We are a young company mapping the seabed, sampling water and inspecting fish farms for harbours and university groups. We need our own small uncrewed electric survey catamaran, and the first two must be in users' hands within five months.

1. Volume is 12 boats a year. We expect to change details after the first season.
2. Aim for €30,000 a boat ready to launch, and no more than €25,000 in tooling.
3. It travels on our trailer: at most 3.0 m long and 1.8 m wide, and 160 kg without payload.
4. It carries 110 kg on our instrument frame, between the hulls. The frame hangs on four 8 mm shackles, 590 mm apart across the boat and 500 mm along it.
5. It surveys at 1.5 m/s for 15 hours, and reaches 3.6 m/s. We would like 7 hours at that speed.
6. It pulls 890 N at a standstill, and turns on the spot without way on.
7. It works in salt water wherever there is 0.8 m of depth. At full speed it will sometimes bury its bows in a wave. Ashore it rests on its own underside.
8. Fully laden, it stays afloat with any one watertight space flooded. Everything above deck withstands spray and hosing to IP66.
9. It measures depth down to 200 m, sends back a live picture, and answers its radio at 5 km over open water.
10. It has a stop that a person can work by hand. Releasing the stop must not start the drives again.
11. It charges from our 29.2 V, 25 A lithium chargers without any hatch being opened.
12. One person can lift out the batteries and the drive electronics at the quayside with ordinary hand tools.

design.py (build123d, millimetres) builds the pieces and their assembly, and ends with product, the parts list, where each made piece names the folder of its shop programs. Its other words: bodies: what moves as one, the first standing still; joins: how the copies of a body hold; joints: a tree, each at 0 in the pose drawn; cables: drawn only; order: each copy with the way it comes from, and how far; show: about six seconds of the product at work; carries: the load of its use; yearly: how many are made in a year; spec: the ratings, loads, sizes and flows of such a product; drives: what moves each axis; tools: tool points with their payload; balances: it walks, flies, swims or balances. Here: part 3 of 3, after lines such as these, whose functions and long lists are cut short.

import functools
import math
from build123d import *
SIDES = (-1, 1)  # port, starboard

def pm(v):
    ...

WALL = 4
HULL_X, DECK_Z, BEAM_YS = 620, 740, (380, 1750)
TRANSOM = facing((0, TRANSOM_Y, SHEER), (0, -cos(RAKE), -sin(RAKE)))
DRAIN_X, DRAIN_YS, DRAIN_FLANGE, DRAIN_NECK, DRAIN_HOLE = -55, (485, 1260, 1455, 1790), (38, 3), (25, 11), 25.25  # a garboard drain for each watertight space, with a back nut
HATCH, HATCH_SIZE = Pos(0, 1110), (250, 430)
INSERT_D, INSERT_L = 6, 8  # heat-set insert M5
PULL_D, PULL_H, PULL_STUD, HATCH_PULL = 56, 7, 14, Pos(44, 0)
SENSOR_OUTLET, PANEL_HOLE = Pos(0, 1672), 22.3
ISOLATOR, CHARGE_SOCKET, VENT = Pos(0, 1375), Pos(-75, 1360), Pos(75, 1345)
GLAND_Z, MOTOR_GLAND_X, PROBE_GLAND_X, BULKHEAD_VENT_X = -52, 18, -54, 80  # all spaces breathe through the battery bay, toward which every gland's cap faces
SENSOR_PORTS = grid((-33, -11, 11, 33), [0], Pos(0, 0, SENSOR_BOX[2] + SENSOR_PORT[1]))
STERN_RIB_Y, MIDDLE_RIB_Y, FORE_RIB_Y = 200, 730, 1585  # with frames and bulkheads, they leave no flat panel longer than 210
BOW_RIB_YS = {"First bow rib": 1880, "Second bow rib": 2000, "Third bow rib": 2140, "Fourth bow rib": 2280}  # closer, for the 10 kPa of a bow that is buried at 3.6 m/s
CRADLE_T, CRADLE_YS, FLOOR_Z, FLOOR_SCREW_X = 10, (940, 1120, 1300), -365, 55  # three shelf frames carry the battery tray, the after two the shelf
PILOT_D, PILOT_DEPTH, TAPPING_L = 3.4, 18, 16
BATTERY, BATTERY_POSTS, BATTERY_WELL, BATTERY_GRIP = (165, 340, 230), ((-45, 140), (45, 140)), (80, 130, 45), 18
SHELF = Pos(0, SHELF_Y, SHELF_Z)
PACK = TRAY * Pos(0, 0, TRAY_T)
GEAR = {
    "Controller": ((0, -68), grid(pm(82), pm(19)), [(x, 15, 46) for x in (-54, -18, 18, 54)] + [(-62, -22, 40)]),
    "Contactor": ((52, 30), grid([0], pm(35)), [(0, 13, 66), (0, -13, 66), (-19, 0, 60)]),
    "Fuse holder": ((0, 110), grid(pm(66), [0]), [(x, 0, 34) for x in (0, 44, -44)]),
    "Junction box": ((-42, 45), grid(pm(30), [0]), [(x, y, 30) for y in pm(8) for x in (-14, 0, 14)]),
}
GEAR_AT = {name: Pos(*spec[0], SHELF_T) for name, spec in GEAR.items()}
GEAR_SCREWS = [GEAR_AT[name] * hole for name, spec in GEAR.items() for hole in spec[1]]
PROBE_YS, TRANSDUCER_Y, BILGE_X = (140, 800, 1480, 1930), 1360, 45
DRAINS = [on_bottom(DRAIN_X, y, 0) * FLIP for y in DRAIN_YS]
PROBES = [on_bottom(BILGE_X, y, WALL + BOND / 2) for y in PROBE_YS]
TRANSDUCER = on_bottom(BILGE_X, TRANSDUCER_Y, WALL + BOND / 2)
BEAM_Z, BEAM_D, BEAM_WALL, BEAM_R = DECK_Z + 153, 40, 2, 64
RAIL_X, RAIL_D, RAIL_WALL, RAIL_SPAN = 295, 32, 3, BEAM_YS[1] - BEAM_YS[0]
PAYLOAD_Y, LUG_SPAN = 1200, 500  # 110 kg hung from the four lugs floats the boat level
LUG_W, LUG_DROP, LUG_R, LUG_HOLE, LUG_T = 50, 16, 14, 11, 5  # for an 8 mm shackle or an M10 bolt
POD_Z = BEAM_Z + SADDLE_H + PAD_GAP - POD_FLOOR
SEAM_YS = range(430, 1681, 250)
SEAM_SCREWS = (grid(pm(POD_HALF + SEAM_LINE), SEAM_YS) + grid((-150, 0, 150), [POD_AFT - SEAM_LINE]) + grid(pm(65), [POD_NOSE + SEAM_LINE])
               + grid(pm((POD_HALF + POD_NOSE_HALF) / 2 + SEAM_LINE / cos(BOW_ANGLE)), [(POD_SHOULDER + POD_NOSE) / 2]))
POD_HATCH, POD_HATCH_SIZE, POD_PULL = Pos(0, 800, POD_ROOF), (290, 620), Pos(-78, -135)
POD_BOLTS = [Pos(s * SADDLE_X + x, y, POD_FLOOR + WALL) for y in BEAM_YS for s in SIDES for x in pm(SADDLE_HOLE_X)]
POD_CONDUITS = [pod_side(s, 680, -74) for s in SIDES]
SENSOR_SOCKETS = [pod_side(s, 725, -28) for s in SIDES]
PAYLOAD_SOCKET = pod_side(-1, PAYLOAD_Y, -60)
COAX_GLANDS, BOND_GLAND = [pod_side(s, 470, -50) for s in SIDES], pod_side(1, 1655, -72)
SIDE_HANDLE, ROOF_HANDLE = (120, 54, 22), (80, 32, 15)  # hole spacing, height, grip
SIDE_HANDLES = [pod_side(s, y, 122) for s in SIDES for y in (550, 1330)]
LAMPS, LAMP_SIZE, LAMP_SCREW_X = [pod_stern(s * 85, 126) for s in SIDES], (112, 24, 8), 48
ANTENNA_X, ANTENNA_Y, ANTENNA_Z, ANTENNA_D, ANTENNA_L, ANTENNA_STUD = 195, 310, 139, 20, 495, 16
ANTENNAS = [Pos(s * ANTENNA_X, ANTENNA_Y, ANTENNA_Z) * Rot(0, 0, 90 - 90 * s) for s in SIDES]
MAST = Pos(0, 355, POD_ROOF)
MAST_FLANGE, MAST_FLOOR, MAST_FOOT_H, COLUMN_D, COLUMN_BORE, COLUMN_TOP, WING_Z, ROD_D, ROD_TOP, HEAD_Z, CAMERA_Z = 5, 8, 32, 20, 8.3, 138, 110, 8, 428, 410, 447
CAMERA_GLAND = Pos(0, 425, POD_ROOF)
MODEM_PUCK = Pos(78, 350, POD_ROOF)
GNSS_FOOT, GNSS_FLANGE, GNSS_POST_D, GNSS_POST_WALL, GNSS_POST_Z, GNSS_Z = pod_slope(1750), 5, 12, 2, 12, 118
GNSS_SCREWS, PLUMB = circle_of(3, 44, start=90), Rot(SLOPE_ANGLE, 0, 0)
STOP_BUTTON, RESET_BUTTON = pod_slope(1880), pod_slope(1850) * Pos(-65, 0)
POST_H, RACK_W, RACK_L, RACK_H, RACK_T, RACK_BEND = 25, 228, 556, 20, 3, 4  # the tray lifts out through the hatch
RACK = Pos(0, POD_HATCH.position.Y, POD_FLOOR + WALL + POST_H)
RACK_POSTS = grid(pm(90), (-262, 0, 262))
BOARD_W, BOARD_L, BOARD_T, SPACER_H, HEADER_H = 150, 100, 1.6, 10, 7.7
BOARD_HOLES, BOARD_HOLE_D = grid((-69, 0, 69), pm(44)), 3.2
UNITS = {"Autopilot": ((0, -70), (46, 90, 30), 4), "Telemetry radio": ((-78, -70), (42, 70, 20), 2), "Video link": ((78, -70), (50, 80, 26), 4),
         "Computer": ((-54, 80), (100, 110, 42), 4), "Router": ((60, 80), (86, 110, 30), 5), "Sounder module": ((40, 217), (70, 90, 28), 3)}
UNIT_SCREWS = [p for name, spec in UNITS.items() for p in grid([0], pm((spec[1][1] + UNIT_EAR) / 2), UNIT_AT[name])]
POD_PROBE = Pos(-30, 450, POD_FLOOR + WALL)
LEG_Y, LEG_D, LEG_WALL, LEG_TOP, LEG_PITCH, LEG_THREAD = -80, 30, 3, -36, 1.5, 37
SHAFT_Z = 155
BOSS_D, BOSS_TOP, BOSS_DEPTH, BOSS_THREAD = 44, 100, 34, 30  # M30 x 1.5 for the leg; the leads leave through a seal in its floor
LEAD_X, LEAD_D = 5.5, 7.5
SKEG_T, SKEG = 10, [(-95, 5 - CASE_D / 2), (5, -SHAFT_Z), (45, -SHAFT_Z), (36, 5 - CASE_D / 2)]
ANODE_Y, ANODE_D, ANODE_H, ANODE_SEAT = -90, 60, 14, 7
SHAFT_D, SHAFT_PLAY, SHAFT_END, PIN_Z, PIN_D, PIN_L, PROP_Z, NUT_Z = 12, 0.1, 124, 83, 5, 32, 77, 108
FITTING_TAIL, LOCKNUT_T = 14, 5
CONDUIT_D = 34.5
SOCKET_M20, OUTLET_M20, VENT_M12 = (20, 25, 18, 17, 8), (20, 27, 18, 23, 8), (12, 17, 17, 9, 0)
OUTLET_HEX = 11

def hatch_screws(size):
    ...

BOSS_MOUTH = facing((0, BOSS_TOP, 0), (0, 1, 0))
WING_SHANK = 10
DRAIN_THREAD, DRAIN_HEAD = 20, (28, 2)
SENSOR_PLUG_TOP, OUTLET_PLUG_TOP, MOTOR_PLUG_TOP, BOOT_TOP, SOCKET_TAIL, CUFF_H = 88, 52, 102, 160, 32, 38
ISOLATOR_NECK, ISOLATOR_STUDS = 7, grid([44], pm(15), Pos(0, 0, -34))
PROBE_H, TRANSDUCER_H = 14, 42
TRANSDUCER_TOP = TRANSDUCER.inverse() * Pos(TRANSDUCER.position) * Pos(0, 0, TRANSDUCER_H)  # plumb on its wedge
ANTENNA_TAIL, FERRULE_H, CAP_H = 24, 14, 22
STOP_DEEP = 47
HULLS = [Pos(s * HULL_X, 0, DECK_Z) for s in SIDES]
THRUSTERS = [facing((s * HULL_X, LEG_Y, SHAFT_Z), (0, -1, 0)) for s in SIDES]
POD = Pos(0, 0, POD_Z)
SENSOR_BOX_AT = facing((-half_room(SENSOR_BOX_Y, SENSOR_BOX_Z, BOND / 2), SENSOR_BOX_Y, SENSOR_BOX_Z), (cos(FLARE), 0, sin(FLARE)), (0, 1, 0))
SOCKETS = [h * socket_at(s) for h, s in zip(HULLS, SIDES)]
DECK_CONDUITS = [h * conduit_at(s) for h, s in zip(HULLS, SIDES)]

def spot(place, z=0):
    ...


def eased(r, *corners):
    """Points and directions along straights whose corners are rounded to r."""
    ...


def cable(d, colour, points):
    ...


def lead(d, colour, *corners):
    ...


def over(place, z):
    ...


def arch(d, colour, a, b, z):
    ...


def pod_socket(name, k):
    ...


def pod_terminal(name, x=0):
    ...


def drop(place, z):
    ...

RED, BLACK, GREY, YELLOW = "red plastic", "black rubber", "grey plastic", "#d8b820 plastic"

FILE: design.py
HEAVY, CHARGE_LEAD, THIN, MULTICORE, SENSOR_LEAD, COAX, LOOP_D, LOOP_Z = LEAD_D, 5, 4, 9, 6, 5, 30, 172
UPWARD = Vector(0, 0, 1)

def hull_cables(k):
    s, hull = SIDES[k], HULLS[k]
    at = lambda *p: spot(hull * Pos(*p))
    post = lambda name, i: hull * SHELF * GEAR_AT[name] * Pos(*GEAR[name][2][i])
    minus, plus = (hull * PACK * Pos(x, y, BATTERY[2] + 14) for x, y in BATTERY_POSTS)
    box = lambda i: post("Junction box", i)
    aft_probe, middle_probe, fore_probe, bow_probe = (hull * p * Pos(0, 0, PROBE_H) for p in PROBES)
    level = lambda place, z: over(place, DECK_Z + z)

    def to_isolator(start, i, x, z):
        stud = ISOLATOR * ISOLATOR_STUDS[i]
        return lead(HEAVY, RED, spot(start), level(start, z), at(x, CRADLE_YS[2] - 70, z), at(x, stud.position.Y, stud.position.Z), spot(hull * stud))

    def to_charger(start, colour, x):
        pole = hull * CHARGE_SOCKET * Pos(x, 0, -FITTING_TAIL)
        return lead(CHARGE_LEAD, colour, spot(start), level(start, -56), level(pole, -56), spot(pole))

    cables = [arch(HEAVY, RED, plus, post("Fuse holder", 0), DECK_Z - 48), to_isolator(post("Fuse holder", 1), 0, 96, -34),
              to_isolator(post("Contactor", 0), 1, 110, -18), arch(HEAVY, RED, post("Contactor", 1), post("Controller", 3), DECK_Z - 18),
              arch(HEAVY, BLACK, minus, post("Controller", 0), DECK_Z - 14), to_charger(post("Fuse holder", 2), RED, -3), to_charger(minus, BLACK, 3),
              arch(THIN, RED, post("Contactor", 0), box(5), DECK_Z - 28), arch(THIN, BLACK, post("Controller", 0), box(1), DECK_Z - 46),
              arch(THIN, GREY, post("Controller", 4), box(0), DECK_Z - 54), arch(THIN, GREY, post("Contactor", 2), box(2), DECK_Z - 34),
              lead(THIN, GREY, spot(middle_probe), spot(middle_probe, 120), at(-76, 900, -220), at(-76, 900, -60), at(-76, 1060, -60), level(box(3), -60), spot(box(3))),
              lead(THIN, GREY, spot(aft_probe), spot(aft_probe, 120), at(PROBE_GLAND_X, PROBE_YS[0], GLAND_Z), at(PROBE_GLAND_X, 700, GLAND_Z), at(-70, 900, -40),
                   at(-70, 1060, -40), level(box(3), -40), spot(box(3)))]
    # motor leads: controller, bulkhead gland, deck socket; then plug, loop, leg, thruster
    plug, leg = spot(SOCKETS[k], LOOP_Z), at(0, LEG_Y, LOOP_Z)
    loop = [(plug, UPWARD), ((plug + leg) / 2 + UPWARD * (leg - plug).length / 2, leg - plug), (leg, -UPWARD)]
    cables.append(cable(LOOP_D, BLACK, [(spot(SOCKETS[k], MOTOR_PLUG_TOP - 20), UPWARD), *loop, (at(0, LEG_Y, LEG_TOP + 3), -UPWARD)]))
    for i, (side, colour) in enumerate(zip(SIDES, (BLACK, RED))):
        x, stud = side * MOTOR_GLAND_X, post("Controller", 1 + i)
        pole = SOCKETS[k] * Pos(9 * side, 0, -SOCKET_TAIL)
        cables.append(lead(HEAVY, colour, spot(stud), level(stud, -30), at(x, 880, -30), at(x, 700, GLAND_Z), at(x, BEAM_YS[0] - 70, GLAND_Z),
                           at(x - s * 66, STERN_RIB_Y, -80), level(pole, -80), spot(pole, 13)))
        apart = Vector(side * LEAD_X, 0, 0)
        seal = spot(THRUSTERS[k] * BOSS_MOUTH, -BOSS_DEPTH) + apart
        cables.append(cable(HEAVY, colour, [(spot(SOCKETS[k], 70) + apart, UPWARD), *[(p + apart, way) for p, way in loop], (seal, -UPWARD)]))
    # conduit to the pod, with the multicore inside it
    deck_end, pod_end = DECK_CONDUITS[k], POD * POD_CONDUITS[k]
    inward = spot(pod_end) - spot(pod_end, 1)
    way = [(spot(deck_end, 44), UPWARD), (Vector(s * 548, 795, DECK_Z + 170), Vector(s * 0.05, -0.35, 1)), (Vector(s * 440, 735, DECK_Z + 264), Vector(-s, -0.3, -0.02)), (spot(pod_end, 44), inward)]
    terminal = pod_terminal("starboard" if s > 0 else "port")
    cables.append(cable(CONDUIT_D, BLACK, [(spot(deck_end, 20), UPWARD), *way, (spot(pod_end, 20), inward)]))
    cables.append(cable(MULTICORE, GREY, eased(28, spot(box(4)), level(box(4), -32), at(-92, 1040, -32), at(-92, 905, -50), *([at(-40, 850, -74)] if s < 0 else []),
                                               spot(deck_end, -74 if s < 0 else -50), spot(deck_end)) + way
                        + eased(28, spot(pod_end), spot(pod_end, -44), over(pod_end * Pos(0, 0, -44), POD_Z), *drop(terminal, 0))))
    # sensor lead from the orange plug to the plug on deck
    socket, outlet = POD * SENSOR_SOCKETS[k], hull * SENSOR_OUTLET
    cables.append(lead(SENSOR_LEAD, BLACK, spot(socket, SOCKET_M20[3] + 1), spot(socket, SENSOR_PLUG_TOP + 26), (s * 330, 1150, DECK_Z + 205), (s * 440, 1715, DECK_Z + 142),
                       (s * 560, 1715, DECK_Z + 146), spot(outlet, 120), spot(outlet, OUTLET_M20[3] + 1)))
    inboard = spot(socket, -FITTING_TAIL), spot(socket, -40)
    cables.append(lead(THIN, GREY, *inboard, over(socket * Pos(0, 0, -40), POD_Z + 30), *drop(pod_terminal("leak"), 30)))
    # Four leads plug into the sensor box, clear of the hatch: those of the transducer (to port, a further probe), the two forward probes and the outlet
    ports = [hull * SENSOR_BOX_AT * p for p in SENSOR_PORTS]
    plugged = lambda i, *corners: lead(THIN, BLACK, spot(ports[i]), spot(ports[i], 26), *corners)
    gland_line = lambda y: at(PROBE_GLAND_X, y, GLAND_Z)
    sensor = hull * TRANSDUCER * (TRANSDUCER_TOP if s > 0 else Pos(0, 0, PROBE_H))
    cables += [plugged(0, gland_line(ports[0].position.Y), gland_line(1378), at(-108, 1378, -110), at(-88, 1378, -300), spot(sensor, 45), spot(sensor)),
               plugged(1, level(ports[1] * Pos(0, 0, 26), -310), spot(fore_probe, 45), spot(fore_probe)),
               plugged(2, gland_line(1620), gland_line(bow_probe.position.Y), spot(bow_probe, 110), spot(bow_probe)),
               plugged(3, spot(outlet, -90), spot(outlet, -FITTING_TAIL))]
    if s > 0:
        cables.append(lead(THIN, GREY, *inboard, over(socket * Pos(0, 0, -40), POD_Z + 24), *drop(pod_socket("Sounder module", 2), 24)))
    # antenna and lamp of that side
    antenna, coax, lamp = POD * ANTENNAS[k], POD * COAX_GLANDS[k], POD * LAMPS[k]
    cables.append(lead(COAX, BLACK, spot(antenna, -ANTENNA_TAIL), spot(antenna, -50), (s * 228, 345, POD_Z + 45), spot(coax, 58), spot(coax, -45), (s * 100, 560, POD_Z + 18),
                       *drop(pod_socket("Video link", 1) if s > 0 else pod_socket("Telemetry radio", 0), 18)))
    cables.append(lead(THIN, BLACK, spot(lamp), spot(lamp, -32), *drop(pod_terminal("lamps", 4 * s), 45)))
    return cables


def pod_cables():
    links = [(pod_terminal("autopilot"), pod_socket("Autopilot", 0), -42), (pod_socket("Autopilot", 1), pod_socket("Telemetry radio", 1), -38),
             (pod_socket("Autopilot", 3), pod_socket("Computer", 1), -26), (pod_socket("Computer", 2), pod_socket("Router", 2), -28),
             (pod_socket("Computer", 3), pod_socket("Sounder module", 1), -28), (pod_socket("Router", 1), pod_socket("Video link", 3), -40),
             (pod_terminal("loads", -11.4), pod_socket("Computer", 0), -14), (pod_terminal("loads", -3.8), pod_socket("Sounder module", 0), -8),
             (pod_terminal("loads", 11.4), pod_socket("Router", 0), -20), (pod_terminal("loads", 3.8), pod_socket("Video link", 0), -30),
             (POD * POD_PROBE * Pos(0, 0, PROBE_H), pod_terminal("leak"), -50)]
    camera, foot, stop, reset = POD * CAMERA_GLAND, POD * GNSS_FOOT * PLUMB, POD * STOP_BUTTON, POD * RESET_BUTTON
    port, bond = POD * MAST * Pos(-18, 8, CAMERA_Z), POD * BOND_GLAND
    earth, stud = POD * RACK * RACK_POSTS[-1] * Pos(0, 0, RACK_T + 2), spot(POD * POD_BOLTS[-1], -15)
    payload = POD * PAYLOAD_SOCKET
    inboard = spot(payload, -FITTING_TAIL), spot(payload, -36), over(payload * Pos(0, 0, -36), POD_Z + 8)
    return [arch(THIN, GREY, a, b, POD_Z + z) for a, b, z in links] + [
        lead(THIN, RED, *inboard, (-104, 640, POD_Z + 8), *drop(pod_terminal("payload"), 8)), lead(THIN, GREY, *inboard, *drop(pod_socket("Router", 4), 8)),
        lead(THIN, BLACK, spot(foot, GNSS_Z + 10), over(foot, POD_Z + 40), *drop(pod_socket("Autopilot", 2), 40)),
        *[lead(THIN, YELLOW, spot(button, -STOP_DEEP), spot(button, -STOP_DEEP - 30), (x - 120, 1200, POD_Z + 52), (x - 120, 640, POD_Z + 52), *drop(pod_terminal("stop", x), 52))
          for button, x in ((stop, 2.5), (reset, -2.5))],
        lead(THIN, BLACK, spot(POD * MODEM_PUCK, -FITTING_TAIL), over(POD * MODEM_PUCK, POD_Z + 62), *drop(pod_socket("Router", 3), 62)),
        lead(3, BLACK, spot(earth), spot(earth, 30), spot(bond, -50), spot(bond, 32), (190, 1680, BEAM_Z + 8), (160, 1705, BEAM_Z - 12), stud + (38, -28, 0), stud + (30, 0, 0), stud + (5, 0, 0)),
        lead(3, BLACK, spot(port), spot(port, -36), spot(POD * MAST * Pos(0, 6.5, HEAD_Z - 20)), spot(POD * MAST * Pos(0, 6.5, COLUMN_TOP + 30)), spot(camera, 45),
             over(camera, POD_Z + 72), *drop(pod_socket("Video link", 2), 72))]


# ---- Lists for the product ----
def names(piece, count, batch=0, skip=0):
    return [f"{piece}-{skip + batch * count + k + 1}" for k in range(count)]


def made(name, material, finish, **more):
    return {name: {"folder": name.lower().replace(" ", "_"), "material": material, "finish": finish, **more}}


def bought(name, what, material=None, finish=None, grams=None, *threads):
    given = {"bought": what, "material": material, "finish": finish, "grams": grams, "threads": list(threads)}
    return {name: {key: value for key, value in given.items() if value}}


def thread(male, d, pitch, start, end, x=0):
    return {"male": male, "d": d, "pitch": pitch, "from": [x, 0, start], "to": [x, 0, end]}


def tail(d):
    return thread(True, d, 1.5, 0, -FITTING_TAIL)


def locknut(name, d, material="PA6", finish="black plastic"):
    return bought(name, f"locknut M{d} x 1.5, {material}", material, finish, round(d / 5, 1), thread(False, d, 1.5, 0, LOCKNUT_T))


GELCOAT, PLASTIC, COATED, BRIGHT, DARK = "#1b1d20 plastic", "black plastic", "#17181a paint", "stainless steel", "blackened steel"
AL, SHEET_AL, TUBE_AL, A4, EPDM = "aluminium 6061-T6", "aluminium 5052-H32", "aluminium 6063-T6", "stainless steel 316", "rubber EPDM"
WHIP_STEEL, SPONGE = "stainless spring steel 301", "foam"
BLUE, INSPECTION, PLUG = "#3a35b5 plastic", "inspection hatch 5 in, screw-in, with O-ring", "power plug 2-pole 100 A, IP67, with bayonet ring"
LAMP, WHIP, CAMERA = "LED light bar, 6 lamps, 12 V 3 W, IP67", "glass-fibre omni antenna 2.4 and 5.8 GHz, 8 dBi, N socket", "4K action camera, 5 V, waterproof"
THRUSTER = "salt-water trolling motor lower unit 112 lbf, brushed, 24 V 85 A continuous, 11 N m, 1450 rpm, with thermal cut-out and sealed leads, IP68"
DECK_SOCKET = "flanged power socket 2-pole 100 A, IP67, with hinged lid"
CAP_THREAD, OUTLET_THREAD = (18, 1, 6, SOCKET_M20[3]), (18, 1, OUTLET_HEX + 1, OUTLET_M20[3])
PIECES = [
    *[made(n, "ASA", GELCOAT) for n in ("Hull", "Port deck", "Starboard deck", "Pod tub", "Pod top", "Hatch lid", "Pod hatch lid", "Hatch frame", "Pod hatch frame")],
    *[made(n, "ASA", "light grey plastic") for n in ("Aft bulkhead", "Middle bulkhead", "Fore bulkhead", "Foot frame", "Stern rib", "Middle rib", "Fore rib", *BOW_RIB_YS, "Shelf frame", "Transom core")],
    made("Keel shoe", "ASA", PLASTIC),
    made("Buoyancy block", "foam", "#e8e2c8 plastic"),
    *[made(n, SHEET_AL, "aluminium") for n in ("Battery tray", "Drive shelf", "Equipment tray", "Handle backing")],
    *[made(n, AL, "aluminium") for n in ("Transom backing", "Foot backing", "Eye backing")],
    *[made(n, AL, COATED) for n in ("Foot plate", "Foot spigot", "Transom plate", "Bracket web", "Mast foot")],
    *[made(n, A4, COATED) for n in ("Beam", "Rail", "Pod saddle", "Payload lug")],  # stainless bears the beams' tight bends
    *[made(n, TUBE_AL, COATED) for n in ("Leg sleeve", "Mast column", "Receiver post")],
    *[made(n, SPONGE, BLACK) for n in ("Hatch gasket", "Pod hatch gasket", "Pod gasket")],  # closed-cell EPDM sponge
    made("Pod pad", EPDM, BLACK), made("Mast rod", WHIP_STEEL, COATED),
    made("Power board", "FR4", "green plastic"), made("Antenna bracket", A4, BRIGHT),
    made("Receiver foot", "PA12", PLASTIC), made("Propeller", "PA12", PLASTIC),
    made("Leg", A4, COATED, threads=[thread(True, LEG_D, LEG_PITCH, 0, LEG_THREAD)]),
    bought("Thruster case", THRUSTER, "aluminium", COATED, 7350,  # with magnets and armature
           {**thread(False, LEG_D, LEG_PITCH, 0, 0), "from": [0, BOSS_TOP, 0], "to": [0, BOSS_TOP - BOSS_THREAD, 0]},
           {**thread(False, 6, 1, 0, 0), "from": [SKEG_T / 2, ANODE_Y, 0], "to": [-SKEG_T / 2, ANODE_Y, 0]}),
    bought("Thruster shaft", THRUSTER, A4, BRIGHT, 250, thread(True, 10, 1.5, NUT_Z - 2, SHAFT_END)),
    bought("Anode", "zinc disc anode 60 x 14 for an M6 screw", "zinc", "zinc", 200),
    bought("Battery", "LiFePO4 battery 25.6 V 100 Ah with BMS protection and thermistor, 100 A, 150 A peak, with carrying handle", "ABS", "#2b4f86 plastic", 20500),
    bought("Battery strap", "webbing strap 25 mm with cam buckle", "fabric", "orange plastic", 60),
    bought("Controller", "reversing brushed DC motor controller 24 V 100 A, current limit set to 85 A, with current output", "aluminium", "#8a1f1f paint", 650),
    bought("Contactor", "sealed DC contactor 150 A, normally open, coil 24 V 2 W", "PA6", PLASTIC, 400),
    bought("Isolator", "battery isolator switch 48 V 200 A, panel mount, IP67", "PA6", PLASTIC, 240, thread(True, 22, 1.5, -WALL, ISOLATOR_NECK)), locknut("Isolator nut", 22),
    bought("Fuse holder", "two-way bolt-down fuse holder with fuses 100 A and 30 A, 58 V", "PA6", PLASTIC, 130),
    bought("Junction box", "junction box with terminals and fuse 7.5 A, IP66", "PC", GREY, 60),
    bought("Leak probe", "water leak sensor, 5 V, switch output", "ABS", YELLOW, 12),
    bought("Sensor box", "passive sensor distributor, one inlet and three outlets, keyed sockets with field-wired plugs, IP67", "ABS", GREY, 70),
    bought("Transducer", "in-hull echo sounder transducer 200 kHz, on an adjustable wedge base", "PVC", PLASTIC, 300),
    bought("Autopilot", "autopilot with IMU and compass, 5 V 2.5 W", "ABS", "orange plastic", 80),
    bought("Telemetry radio", "telemetry and control radio 2.4 GHz, 5 V 2 W", "aluminium", "aluminium", 70),
    bought("Video link", "video transmitter 5.8 GHz, 12 V 4 W", "aluminium", COATED, 150),
    bought("Computer", "fanless single-board computer in a case, 12 V 8 W", "aluminium", COATED, 480),
    bought("Router", "4G router with network switch, 12 V 3 W", "aluminium", "#2b4f86 paint", 290),
    bought("Sounder module", "single-beam echo sounder module 200 kHz, 0.15 to 200 m, 12 V 2 W", "aluminium", "grey paint", 200),
    bought("Bulkhead gland", "gland M16 x 1.5, long thread, nylon, IP68", "PA6", PLASTIC, 7, tail(16)), locknut("Bulkhead gland nut", 16),
    bought("Gland", "gland M12 x 1.5, long thread, nylon, IP68", "PA6", PLASTIC, 4, tail(12)), locknut("Locknut M12", 12),
    bought("Vent", "membrane vent M12 x 1.5, IP68", "PA6", PLASTIC, 3, tail(12)),
    bought("Drain socket", "through-hull drain socket, M25 x 1.5 outside, M20 x 1.5 inside, flange 38", "ABS", PLASTIC, 5,
           thread(False, DRAIN_THREAD, 1.5, DRAIN_FLANGE[1], -DRAIN_NECK[1]), thread(True, DRAIN_NECK[0], 1.5, 0, -DRAIN_NECK[1])), locknut("Drain nut", DRAIN_NECK[0]),
    bought("Drain plug", "drain plug M20 x 1.5 with seal, hexagon socket", "PA6", PLASTIC, 6, thread(True, DRAIN_THREAD, 1.5, 0, -DRAIN_FLANGE[1] - DRAIN_NECK[1])),
    bought("Sensor outlet", "panel socket 6-pole with pigtail, M20, nickel-plated brass, IP68", "brass", "chrome", 45, tail(20), thread(True, *OUTLET_THREAD)), locknut("Locknut M20", 20),
    bought("Outlet plug", "short cable plug 6-pole, keyed, IP68", "PA6", PLASTIC, 20, thread(False, *OUTLET_THREAD)),
    bought("Conduit fitting", "conduit fitting M25 x 1.5 for corrugated conduit NW29, IP68", "PA6", PLASTIC, 35, tail(25)), locknut("Locknut M25", 25),
    bought("Leg cuff", "conduit end sleeve 30", "PVC", PLASTIC, 15), bought("Plug boot", "adhesive-lined heat-shrink boot, 40 to 30", "PVC", PLASTIC, 20),
    *[bought(n, f"panel socket {what}, M20, IP68", "PA6", PLASTIC, 15, tail(20), thread(True, *CAP_THREAD))
      for n, what in {"Sensor socket": "6-pole", "Charge socket": "2-pole 30 A", "Payload socket": "7-pole 5 A"}.items()],
    bought("Sensor plug", "cable plug 6-pole, keyed, IP68", "PA6", "#d9601c plastic", 35, thread(False, *CAP_THREAD)),
    bought("Socket cap", "sealing cap for panel socket M20, IP68", "PA6", PLASTIC, 4, thread(False, *CAP_THREAD)),
    bought("Lid pull", "round finger pull 56 with stainless stud M6", "PA6", PLASTIC, 14, thread(True, 6, 1, 0, -PULL_STUD)),
    bought("Post collar", "polished ferrule 12 x 20 x 10", A4, BRIGHT, 15),
    bought("Inspection ring", INSPECTION, "ASA", GELCOAT, 110, thread(False, 128, 4, 1, -18)), bought("Inspection cover", INSPECTION, "ASA", GELCOAT, 110, thread(True, 128, 4, 1, -16)),
    bought("Deck socket", DECK_SOCKET, "PA6", BLUE, 150, thread(True, 58, 6, 32, 44)), bought("Socket lid", DECK_SOCKET, "PA6", "#dcdcdc plastic", 25),
    bought("Motor plug", PLUG, "PA6", BLUE, 160), bought("Bayonet ring", PLUG, "PA6", "#dcdcdc plastic", 25, thread(False, 58, 6, 32, 44)),
    bought("Eye bolt", "eye bolt DIN 580 M8, 140 kg, stainless A4", A4, BRIGHT, 47, thread(True, 8, 1.25, 0, -13)),
    bought("Side handle", "bow handle 120, M6", "PA6", PLASTIC, 80, *[thread(False, 6, 1, 0, 12, x) for x in pm(SIDE_HANDLE[0] / 2)]),
    bought("Roof handle", "bow handle 80, M6", "PA6", PLASTIC, 25, *[thread(False, 6, 1, 0, 12, x) for x in pm(ROOF_HANDLE[0] / 2)]),
    bought("Lamp body", LAMP, "aluminium", COATED, 45), bought("Lamp lens", LAMP, "PC", "#f4f4e4 plastic", 4),
    bought("Antenna base", WHIP, "brass", "chrome", 70, thread(True, ANTENNA_STUD, 1.5, 0, -ANTENNA_TAIL)), bought("Antenna", WHIP, "PBT-GF30", "white plastic", 130),
    bought("Antenna cap", WHIP, "PVC", "#141a28 plastic", 4), locknut("Antenna nut", ANTENNA_STUD, "brass", "chrome"),
    bought("Camera head", "mini ball head, 1/4-20 stud, for rod 8", "aluminium", COATED, 40, thread(True, 6.35, 1.27, CAMERA_Z - HEAD_Z, CAMERA_Z - HEAD_Z + 5)),
    bought("Camera", CAMERA, "PC", PLASTIC, 115, thread(False, 6.35, 1.27, 0, 7)), bought("Camera screen", CAMERA, "glass", "#8d9a90 plastic", 4),
    bought("Wing screw", "T-handle clamp screw M5 x 10", A4, PLASTIC, 7, thread(True, 5, 0.8, 0, -WING_SHANK)),
    bought("Receiver", "GNSS receiver, four constellations, RTK, 5 V 1 W", "ASA", PLASTIC, 50),
    bought("Modem antenna", "4G puck antenna, stud M12, IP67", "ASA", PLASTIC, 60, tail(12)),
    bought("Stop button", "emergency stop button, latching, 22 mm, 40 mm head, 1 NC, IP67", "PA6", RED, 45, thread(True, 22, 1.5, 0, -13)), locknut("Stop button nut", 22),
    bought("Reset button", "flush push button, momentary, 22 mm, 1 NO, IP67", "PA6", "#1f5fbf plastic", 25, thread(True, 22, 1.5, 0, -13)), locknut("Reset button nut", 22),
    bought("Bonding post", "bonding standoff M5 x 25 on a perforated base 38", A4, BRIGHT, 28, thread(False, 5, 0.8, POST_H, POST_H - 14)),
    bought("Board spacer", "brass board spacer M3, 10 high, with stud", "brass", "brass", 2, thread(True, 3, 0.5, 0, -6), thread(False, 3, 0.5, SPACER_H, SPACER_H - 7)),
    bought("Pod spacer", "spacer sleeve 6.4 x 10 x 12, stainless A4", A4, BRIGHT, 4), bought("Hatch insert", f"INSERT M5x{INSERT_L}", A4, BRIGHT),
    bought("Transom washer", "large washer 8.4 x 24 x 2, ISO 7093, stainless A4", A4, BRIGHT, 6), bought("Saddle washer", "large washer 6.4 x 18 x 1.6, ISO 7093, stainless A4", A4, BRIGHT, 3),
    bought("Pod washer", "sealing washer 6.8 x 19 x 2, stainless A4 with bonded EPDM", A4, BRIGHT, 2),
    *[bought(n, what, A4, BRIGHT) for n, what in {
        "Tray screw": f"TAPPING 4.2x{TAPPING_L}", "Unit screw": "ISO4762 M4x8", "Deck nut": "ISO10511 M4", "Foot screw": "ISO7380 M8x25",
        "Beam bolt": "ISO4017 M8x50", "Beam nut": "ISO7040 M8", "Pod bolt": "ISO4762 M6x25", "Pod nut": "ISO7040 M6", "Pull nut": "ISO7040 M6", "Rack screw": "ISO7380 M5x12",
        "Board screw": "ISO4762 M3x6", "Handle screw": "ISO4762 M6x16", "Lamp screw": "ISO7380 M4x20", "Bracket screw": "ISO7380 M4x16",
        "Top nut": "ISO10511 M4", "Bulkhead screw": "ISO7380 M4x16", "Bulkhead nut": "ISO10511 M4", "Transom bolt": "ISO4017 M8x25", "Foot washer": "ISO7089 M8",
        "Anode screw": "ISO4762 M6x16", "Drive pin": f"ISO2338 {PIN_D}x{PIN_L}", "Propeller washer": "ISO7089 M10", "Propeller nut": "ISO7040 M10"}.items()],
    *[bought(n, what, A4, DARK) for n, what in {
        "Deck screw": "ISO7380 M4x16", "Hatch screw": "ISO7380 M5x16", "Seam screw": "ISO7380 M4x20", "Seam nut": "ISO10511 M4", "Mast screw": "ISO7380 M4x16",
        "Pinch bolt": "ISO4762 M8x30", "Pinch washer": "ISO7089 M8", "Pinch nut": "ISO7040 M8"}.items()],
]

DECKS, SIDE_NAMES = ("Port deck-1", "Starboard deck-1"), ("port", "starboard")
ROTOR = ("Thruster shaft", "Drive pin", "Propeller", "Propeller washer", "Propeller nut")
RIBS, BULKHEAD_NAMES = ("Stern rib", "Foot frame", "Middle rib", "Fore rib", *BOW_RIB_YS), ("Aft bulkhead", "Middle bulkhead", "Fore bulkhead")
ABOVE, BELOW, AFT, AHEAD, STARBOARD, PORT = (0, 0, 1), (0, 0, -1), (0, -1, 0), (0, 1, 0), (1, 0, 0), (-1, 0, 0)
HATCH_COUNT, POD_HATCH_COUNT = len(hatch_screws(HATCH_SIZE)), len(hatch_screws(POD_HATCH_SIZE))
POD_INSERTS = names("Hatch insert", POD_HATCH_COUNT, skip=2 * HATCH_COUNT)


def put(what, way=None, travel=40):
    step = {"put": [what] if isinstance(what, str) else list(what)}
    return {**step, "from": [round(v, 4) for v in way], "travel": travel} if way else step


def outward(place, sign=1):
    return tuple((spot(place, sign) - spot(place)))


def side_joins(k):
    n = k + 1
    some = lambda piece, count=2: names(piece, count, k)
    bulkheads, foot_frame = [f"{name}-{n}" for name in BULKHEAD_NAMES], f"Foot frame-{n}"
    frames = [*bulkheads, *[f"{rib}-{n}" for rib in RIBS], *some("Shelf frame", 3)]
    bonded = [DECKS[k], *frames, f"Transom core-{n}", *some("Transom backing"), *some("Leak probe", 4), ("Leak probe-9", "Transducer-1")[k], *some("Drain socket", 4),
              f"Keel shoe-{n}", f"Sensor box-{n}"]
    captive = [*some("Bulkhead gland nut"), *[names("Locknut M12", 3, k, skip)[0] for skip in (7, 13)]]
    return [*[[f"Hull-{n}", c, "glue"] for c in bonded],  # methacrylate adhesive, coved
            *[[DECKS[k], c, "glue"] for c in (*some("Foot backing"), *some("Eye backing"), f"Hatch frame-{n}", *frames)],
            *[[a, b, "glue"] for a, b in (*zip(some("Buoyancy block"), bulkheads[::2]), *zip(some("Foot backing"), (foot_frame, bulkheads[2])))],
            *[[f"Transom core-{n}", c, "glue"] for c in some("Transom backing")],
            *[[bulkheads[0], c, "glue"] for c in captive],  # no hand gets behind the aft bulkhead: its locknuts are potted, and glands and vent screw out from the bay
            *[[f"Hatch frame-{n}", c, "press"] for c in some("Hatch insert", HATCH_COUNT)],
            # The straps lie open under the tray before the pack goes in, and are drawn tight over it by cam buckles
            *[[s, f"{c}-{n}", "tie"] for s in some("Battery strap") for c in ("Battery", "Battery tray")],
            *[[a, b, "weld"] for a, b in zip(some("Foot plate"), some("Foot spigot"))],  # TIG
            *[[a, b, "glue"] for a, b in zip(names("Beam", 2), some("Foot spigot"))],  # epoxy takes up the play, and keeps water from between the two metals
            *[[f"Rail-{n}", c, "weld"] for c in names("Beam", 2) + some("Payload lug")], *[[f"Beam-{n}", c, "weld"] for c in some("Pod saddle")],
            *[[web, f"{c}-{n}", "weld"] for web in some("Bracket web") for c in ("Transom plate", "Leg sleeve")], [f"Leg sleeve-{n}", f"Leg-{n}", "clamp"],
            [f"Motor plug-{n}", f"Plug boot-{n}", "glue"], [f"Leg-{n}", f"Leg cuff-{n}", "glue"], [f"Thruster case-{n}", f"Leg-{n}", "glue"],  # the leg's thread is locked and sealed with anaerobic adhesive
            [f"Thruster shaft-{n}", f"Drive pin-{n}", "press"]]


def hull_steps(k):
    n = k + 1
    some = lambda piece, count, skip=0: names(piece, count, k, skip)
    gear, blocks = [f"{name}-{n}" for name in GEAR], some("Buoyancy block", 2)
    caps, nuts = list(zip(some("Gland", 3, 4), some("Vent", 3, 2))), list(zip(some("Locknut M12", 3, 7), some("Locknut M12", 3, 13)))
    fitted = [[put([*caps[0], *some("Bulkhead gland", 2)], AHEAD), put([*nuts[0], *some("Bulkhead gland nut", 2), blocks[0]], AFT)],
              [put(caps[1], AFT), put([f"Inspection ring-{n + 4}", f"Inspection cover-{n + 4}"], AFT), put(some("Bulkhead screw", 6), AFT), put([*nuts[1], *some("Bulkhead nut", 6)], AHEAD)],
              [put(caps[2], AFT), put([*nuts[2], blocks[1]], AHEAD)]]
    return [
        *[{"group": f"{name.lower()} {n}", "steps": [put(f"{name}-{n}"), *steps]} for name, steps in zip(BULKHEAD_NAMES, fitted)],
        {"group": f"cradle {n}", "steps": [put(f"Battery tray-{n}"), *[{"put": [frame], "path": [[0, 0, -2], [0, y, 0]]} for frame, y in zip([some("Shelf frame", 3)[i] for i in (1, 0, 2)], (-220, -40, 40))],
                                           put(some("Tray screw", 8)[:4], ABOVE)]},
        {"group": f"deck {n}", "steps": [
            put(DECKS[k]), put([*some("Foot backing", 2), *some("Eye backing", 2), f"Isolator-{n}"], BELOW),
            put([f"Hatch frame-{n}", f"Isolator nut-{n}", f"Conduit fitting-{n}", f"Sensor outlet-{n}", f"Charge socket-{n}", f"Vent-{n}", *some("Eye bolt", 2)], ABOVE, 50),
            put([f"Deck socket-{n}", f"Socket lid-{n}"], ABOVE, 50), put([*some("Hatch insert", HATCH_COUNT), f"Socket cap-{n}"], ABOVE),
            *[put([a, b], ABOVE) for a, b in zip(some("Inspection ring", 2), some("Inspection cover", 2))],
            put(some("Deck screw", 12), ABOVE, 20), put(some("Deck screw", 4, 24), ABOVE, 20),
            put(some("Deck nut", 12) + some("Deck nut", 4, 24) + [f"Locknut M25-{n}", f"Locknut M20-{n}", f"Locknut M20-{n + 4}", f"Locknut M12-{n + 4}"], BELOW)]},
        {"group": f"shelf {n}", "steps": [put(f"Drive shelf-{n}"), put(gear, ABOVE), put(some("Unit screw", len(GEAR_SCREWS)), ABOVE)]},
        {"group": f"hull {n}", "steps": [
            put(f"Hull-{n}"), *[{"put": [c], "path": [[0, 40, 0], [0, 0, 260]]} for c in (*some("Transom backing", 2)[::-1], f"Transom core-{n}")],
            *[put(c, outward(at, sign)) for piece, sign in (("Drain socket", 1), ("Drain nut", -1), ("Drain plug", 1)) for c, at in zip(some(piece, 4), DRAINS)],
            put(f"Keel shoe-{n}", BELOW), put(f"Sensor box-{n}", outward(SENSOR_BOX_AT)),
            put([*[f"{rib}-{n}" for rib in RIBS], *some("Leak probe", 4), ("Leak probe-9", "Transducer-1")[k]], ABOVE, 430),
            *[put(f"@{group.lower()} {n}", ABOVE, 430) for group in (*BULKHEAD_NAMES, "cradle")], put(f"@deck {n}", ABOVE, 60)]},
        *[{"group": f"foot {2 * k + i + 1}", "steps": [put(f"Foot plate-{2 * k + i + 1}"), put(f"Foot spigot-{2 * k + i + 1}", ABOVE)]} for i in range(2)],
        {"group": f"bracket {n}", "steps": [put(f"Transom plate-{n}"), put(some("Bracket web", 2), AFT), put(f"Leg sleeve-{n}", AFT)]},
        {"group": f"thruster {n}", "steps": [put([f"Thruster case-{n}", f"Thruster shaft-{n}"]), put(f"Leg-{n}", ABOVE, 50),
                                             put(f"Anode-{n}", STARBOARD), put(f"Anode screw-{n}", STARBOARD)]},
    ]


def stern_steps(k):
    n, aft = k + 1, outward(TRANSOM)
    some = lambda piece, count: names(piece, count, k)
    return [put(f"@bracket {n}", aft), put(some("Transom washer", 4), aft), put(some("Transom bolt", 4), aft), put(f"@thruster {n}", BELOW, 310),
            put(some("Pinch washer", 3), STARBOARD), put(some("Pinch bolt", 3), STARBOARD), put(names("Pinch washer", 3, k, 6), PORT), put(some("Pinch nut", 3), PORT),
            put(f"Leg cuff-{n}", ABOVE), put(f"Drive pin-{n}", STARBOARD),
            put(f"Propeller-{n}", AFT, 70), put(f"Propeller washer-{n}", AFT), put(f"Propeller nut-{n}", AFT), put([f"Motor plug-{n}", f"Bayonet ring-{n}"], ABOVE),
            put([f"Plug boot-{n}", f"Outlet plug-{n}"], ABOVE),
            put(f"Battery-{n}", ABOVE, 390), {"put": some("Battery strap", 2), "in_place": "tied"}, put(f"@shelf {n}", ABOVE, 140), put(some("Tray screw", 8)[4:], ABOVE),
            put(f"Hatch gasket-{n}", ABOVE), put(f"@lid {n}", ABOVE), put(some("Hatch screw", HATCH_COUNT), ABOVE)]


def tub_side_steps(k):
    n, wall = k + 1, POD_CONDUITS[k]
    return [put([f"Conduit fitting-{n + 2}", f"Gland-{n}", f"Sensor socket-{n}"], outward(wall)),
            put([f"Locknut M25-{n + 2}", f"Locknut M12-{n}", f"Locknut M20-{n + 2}"], outward(wall, -1), 20)]


def top_side_steps(k):
    n, wall = k + 1, SIDE_HANDLES[2 * k]
    return [put(names("Side handle", 2, k) + [f"Antenna bracket-{n}"], outward(wall)), put(names("Bracket screw", 2, k), outward(wall)),
            put(names("Handle backing", 2, k) + names("Top nut", 2, k, 4), outward(wall, -1)), put(names("Handle screw", 4, k), outward(wall, -1)),
            put([f"Lamp body-{n}", f"Lamp lens-{n}"], outward(LAMPS[k])), put(names("Lamp screw", 2, k), outward(LAMPS[k])), put(names("Top nut", 2, k), outward(LAMPS[k], -1), 20)]


ORDER = [
    *hull_steps(0), *hull_steps(1),
    # Each foot finds its own place in the frame, and is bonded there, before it is screwed to its deck
    {"group": "frame", "steps": [put("Beam-1"), put(names("Rail", 2), AHEAD), put("Beam-2", AHEAD), put(names("Pod saddle", 4), ABOVE), put(names("Payload lug", 4), BELOW),
                                 *[put(f"@foot {i + 1}", BELOW, 80) for i in range(4)], put(names("Beam bolt", 4), AFT, 60), put(names("Beam nut", 4), AHEAD)]},
    {"group": "tub", "steps": [put("Pod tub-1"), *tub_side_steps(0), *tub_side_steps(1), put("Gland-4", outward(BOND_GLAND)), put("Locknut M12-4", outward(BOND_GLAND, -1), 20),
                               *[put(c, outward(PAYLOAD_SOCKET)) for c in ("Payload socket-1", "Socket cap-3")], put("Locknut M20-7", outward(PAYLOAD_SOCKET, -1), 20),
                               put(names("Bonding post", 6) + ["Leak probe-10"], ABOVE, 140)]},
    {"group": "rack", "steps": [put("Equipment tray-1"), put(names("Board spacer", len(BOARD_HOLES)) + [f"{name}-1" for name in UNITS], ABOVE), put("Power board-1", ABOVE),
                                put(names("Board screw", len(BOARD_HOLES)) + names("Unit screw", len(UNIT_SCREWS), skip=2 * len(GEAR_SCREWS)), ABOVE)]},
    {"group": "top", "steps": [
        put("Pod top-1"), *top_side_steps(0), *top_side_steps(1), put(["Pod hatch frame-1", "Roof handle-1", "Mast foot-1", "Modem antenna-1", "Gland-3"], ABOVE),
        put(names("Mast screw", 3) + POD_INSERTS, ABOVE), put(names("Top nut", 3, skip=8) + ["Handle backing-5", "Locknut M12-3", "Locknut M12-7"], BELOW), put(names("Handle screw", 2, 4), BELOW),
        put(["Receiver foot-1", "Stop button-1", "Reset button-1"], outward(GNSS_FOOT), 60), put(names("Mast screw", 3, 1), outward(GNSS_FOOT)),
        put(names("Top nut", 3, skip=11) + ["Stop button nut-1", "Reset button nut-1"], outward(GNSS_FOOT, -1), 50), put(["Receiver post-1", "Mast column-1"], ABOVE),
        put("Post collar-1", ABOVE, 90), put("Receiver-1", ABOVE)]},
    *[{"group": f"lid {n}", "steps": [put(c), put(f"Lid pull-{n}", ABOVE), put(f"Pull nut-{n}", BELOW)]} for n, c in enumerate([*names("Hatch lid", 2), "Pod hatch lid-1"], 1)],
    put("@hull 1"), put("@hull 2", STARBOARD), put("@frame", ABOVE), put(names("Foot washer", 16), ABOVE), put(names("Foot screw", 16), ABOVE),
    put(names("Pod pad", 4), ABOVE), put("@tub", ABOVE), put(names("Pod spacer", 8), ABOVE), put(names("Pod washer", 8), ABOVE),
    *[put(names(piece, 8)[i::2], way, 30) for piece in ("Saddle washer", "Pod nut") for i, way in enumerate((PORT, STARBOARD))], put(names("Pod bolt", 8), ABOVE),
    put("@rack", ABOVE, 130), put(names("Rack screw", 6), ABOVE), put("Pod gasket-1", ABOVE), put("@top", ABOVE),
    put(names("Seam screw", len(SEAM_SCREWS)), ABOVE, 30), *[{"put": names("Seam nut", len(SEAM_YS), k), "path": [[0, 0, -12], [60 * s, 0, 0]]} for k, s in enumerate(SIDES)],
    put(names("Seam nut", len(SEAM_SCREWS))[2 * len(SEAM_YS):], BELOW, 130),
    *[put(f"Sensor plug-{k + 1}", outward(SENSOR_SOCKETS[k])) for k in range(2)],
    *[put([f"Antenna base-{n}", f"Antenna-{n}", f"Antenna cap-{n}"], ABOVE) for n in (1, 2)], put(names("Antenna nut", 2), BELOW, 30),
    put("Mast rod-1", ABOVE, 140), put("Wing screw-1", AFT), put("Camera head-1", ABOVE), put(["Camera-1", "Camera screen-1"], ABOVE),
    put("Pod hatch gasket-1", ABOVE), put("@lid 3", ABOVE), put(names("Hatch screw", POD_HATCH_COUNT, skip=2 * HATCH_COUNT), ABOVE),
    *stern_steps(0), *stern_steps(1),
]

product = {
    "name": "AEROSEA 1 uncrewed survey catamaran",
    "yearly": 12,
    "pieces": {name: entry for piece in PIECES for name, entry in piece.items()},
    "bodies": {"boat": ["Hull-1"], **{f"{side} rotor": [f"{piece}-{k + 1}" for piece in ROTOR] for k, side in enumerate(SIDE_NAMES)}},
    # Screws, glands and flanges that pass a skin are bedded in sealant, and screws in tapped metal get thread locker; neither is drawn
    "joins": [*side_joins(0), *side_joins(1), *[["Pod tub-1", c, "glue"] for c in (*names("Bonding post", 6), "Leak probe-10")], ["Pod top-1", "Pod hatch frame-1", "glue"],
              *[["Pod hatch frame-1", c, "press"] for c in POD_INSERTS],
              *[[a, b, "glue"] for a, b in zip(names("Lamp body", 2), names("Lamp lens", 2))],  # potted
              ["Mast foot-1", "Mast column-1", "glue"], ["Mast rod-1", "Camera head-1", "glue"], *[["Receiver post-1", c, "glue"] for c in ("Receiver foot-1", "Post collar-1", "Receiver-1")]],
    "joints": [{"name": f"{side} propeller", "type": "hinge", "on": "boat", "moves": f"{side} rotor", "at": [s * HULL_X, LEG_Y, SHAFT_Z], "axis": [0, 1, 0]} for s, side in zip(SIDES, SIDE_NAMES)],

    # Direct drive at 0.135 N m an ampere. Held fast, 445 N takes 10.2 N m and 78 A at 1115 rpm; at 3.6 m/s the propeller takes 5.7 N m and 45 A at 1430 rpm.
    # The controller's limit of 85 A is the motor's continuous rating. Each drive reverses; the boat steers by their difference.
    "drives": [{"joint": f"{side} propeller", "by": [f"Thruster case-{k + 1}", f"Thruster shaft-{k + 1}"], "rated": 11, "peak": 11, "speed": 8700, "brake": False}
               for k, side in enumerate(SIDE_NAMES)],
    "tools": [{"on": "Rail-2", "at": [0, PAYLOAD_Y, BEAM_Z - RAIL_D / 2 - LUG_DROP], "payload_kg": 110}],  # midway between the four lugs, from which the owner's rig hangs
    "balances": True,  # it floats; ashore it lies on its skegs and keel shoes
    "carries": [{"on": names("Payload lug", 4), "newtons": 1080}],
    # Supply rails:
    #   25.6 V, 85 A in each hull: battery, fuse 100 A, isolator, contactor, controller, all on 16 mm2.
    #   29.2 V, 25 A from a shore charger: capped socket on each deck, fuse 30 A, battery, on 4 mm2; the hatches stay shut and the isolators off.
    #   25.6 V, 5 A: from behind each isolator by fused junction box and multicore to the power board, where diodes join the two.
    #   25.6 V from the board, each behind its own fuse: stop button, hold relay, run relay's contact and contactor coils, 0.2 A; payload socket, from the port pack, 1.5 A.
    #   12 V, 2 A from the board: computer, router, sounder module, video link (which feeds the camera), 1.7 A in all.
    #   12 V, 2 A from a second converter, for what gets wet: the lamps, fused and switched by the autopilot, and 5 V limited to 0.1 A for the leak probes.
    #   5 V, 2 A from the board: autopilot, and through it receiver and telemetry radio.
    # Motors: each from its controller by two 16 mm2 leads through bulkhead glands, deck socket, plug, loop and leg. No brake, no encoder.
    # Throttles: autopilot, board, multicore, junction box, controller. Each pack's voltage and each motor's current come back the same way.
    # Leak probes, one in each watertight space: the two after ones by the junction box, the others by sensor box, outlet and sensor lead, which unplugs at both ends.
    # Transducer: the same way, to starboard, to the sounder module. Antennas: coax to the telemetry radio (port) and the video link (starboard). Payload data: router.
    # Bond: one lead ties the equipment tray and the cases on it to the frame at a pod bolt. The circuit floats. Each skeg's anode guards its case and leg.
    # Stop: the button, the board's self-holding relay and its run relay, which the autopilot holds, lie in series with both contactor coils; the electronics stay on.
    #   A stop drops the hold relay, and twisting the button out starts nothing. The reset button picks it up again, but only while the run relay is off.
    #   The autopilot reads the hold relay: when that drops, it disarms and shuts both throttles, until the operator arms it anew by radio.
    #   Both buttons share one latched 2 x 2 plug, the only one of its family on the board.
    "cables": [*hull_cables(0), *hull_cables(1), *pod_cables()],
    "order": ORDER,
    "show": [{"light": True, "seconds": 0.5}, {"move": {"port propeller": 1440, "starboard propeller": 1440}, "seconds": 2, "steady": True},
             {"move": {"port propeller": 720, "starboard propeller": 2160}, "seconds": 1.2, "steady": True},
             {"move": {"port propeller": 1440, "starboard propeller": 1440}, "seconds": 1.2, "steady": True},
             {"move": {"port propeller": 720, "starboard propeller": 720}, "seconds": 1.2, "steady": True}],
    "spec": {"grams": 125000,
             "size": [1600, None, None], "volts": 25.6, "watts": 3800, "ip": 66,
             "loads": [{"on": f"Thruster case-{n}", "newtons": 445, "way": [0, 1, 0]} for n in (1, 2)]},
}
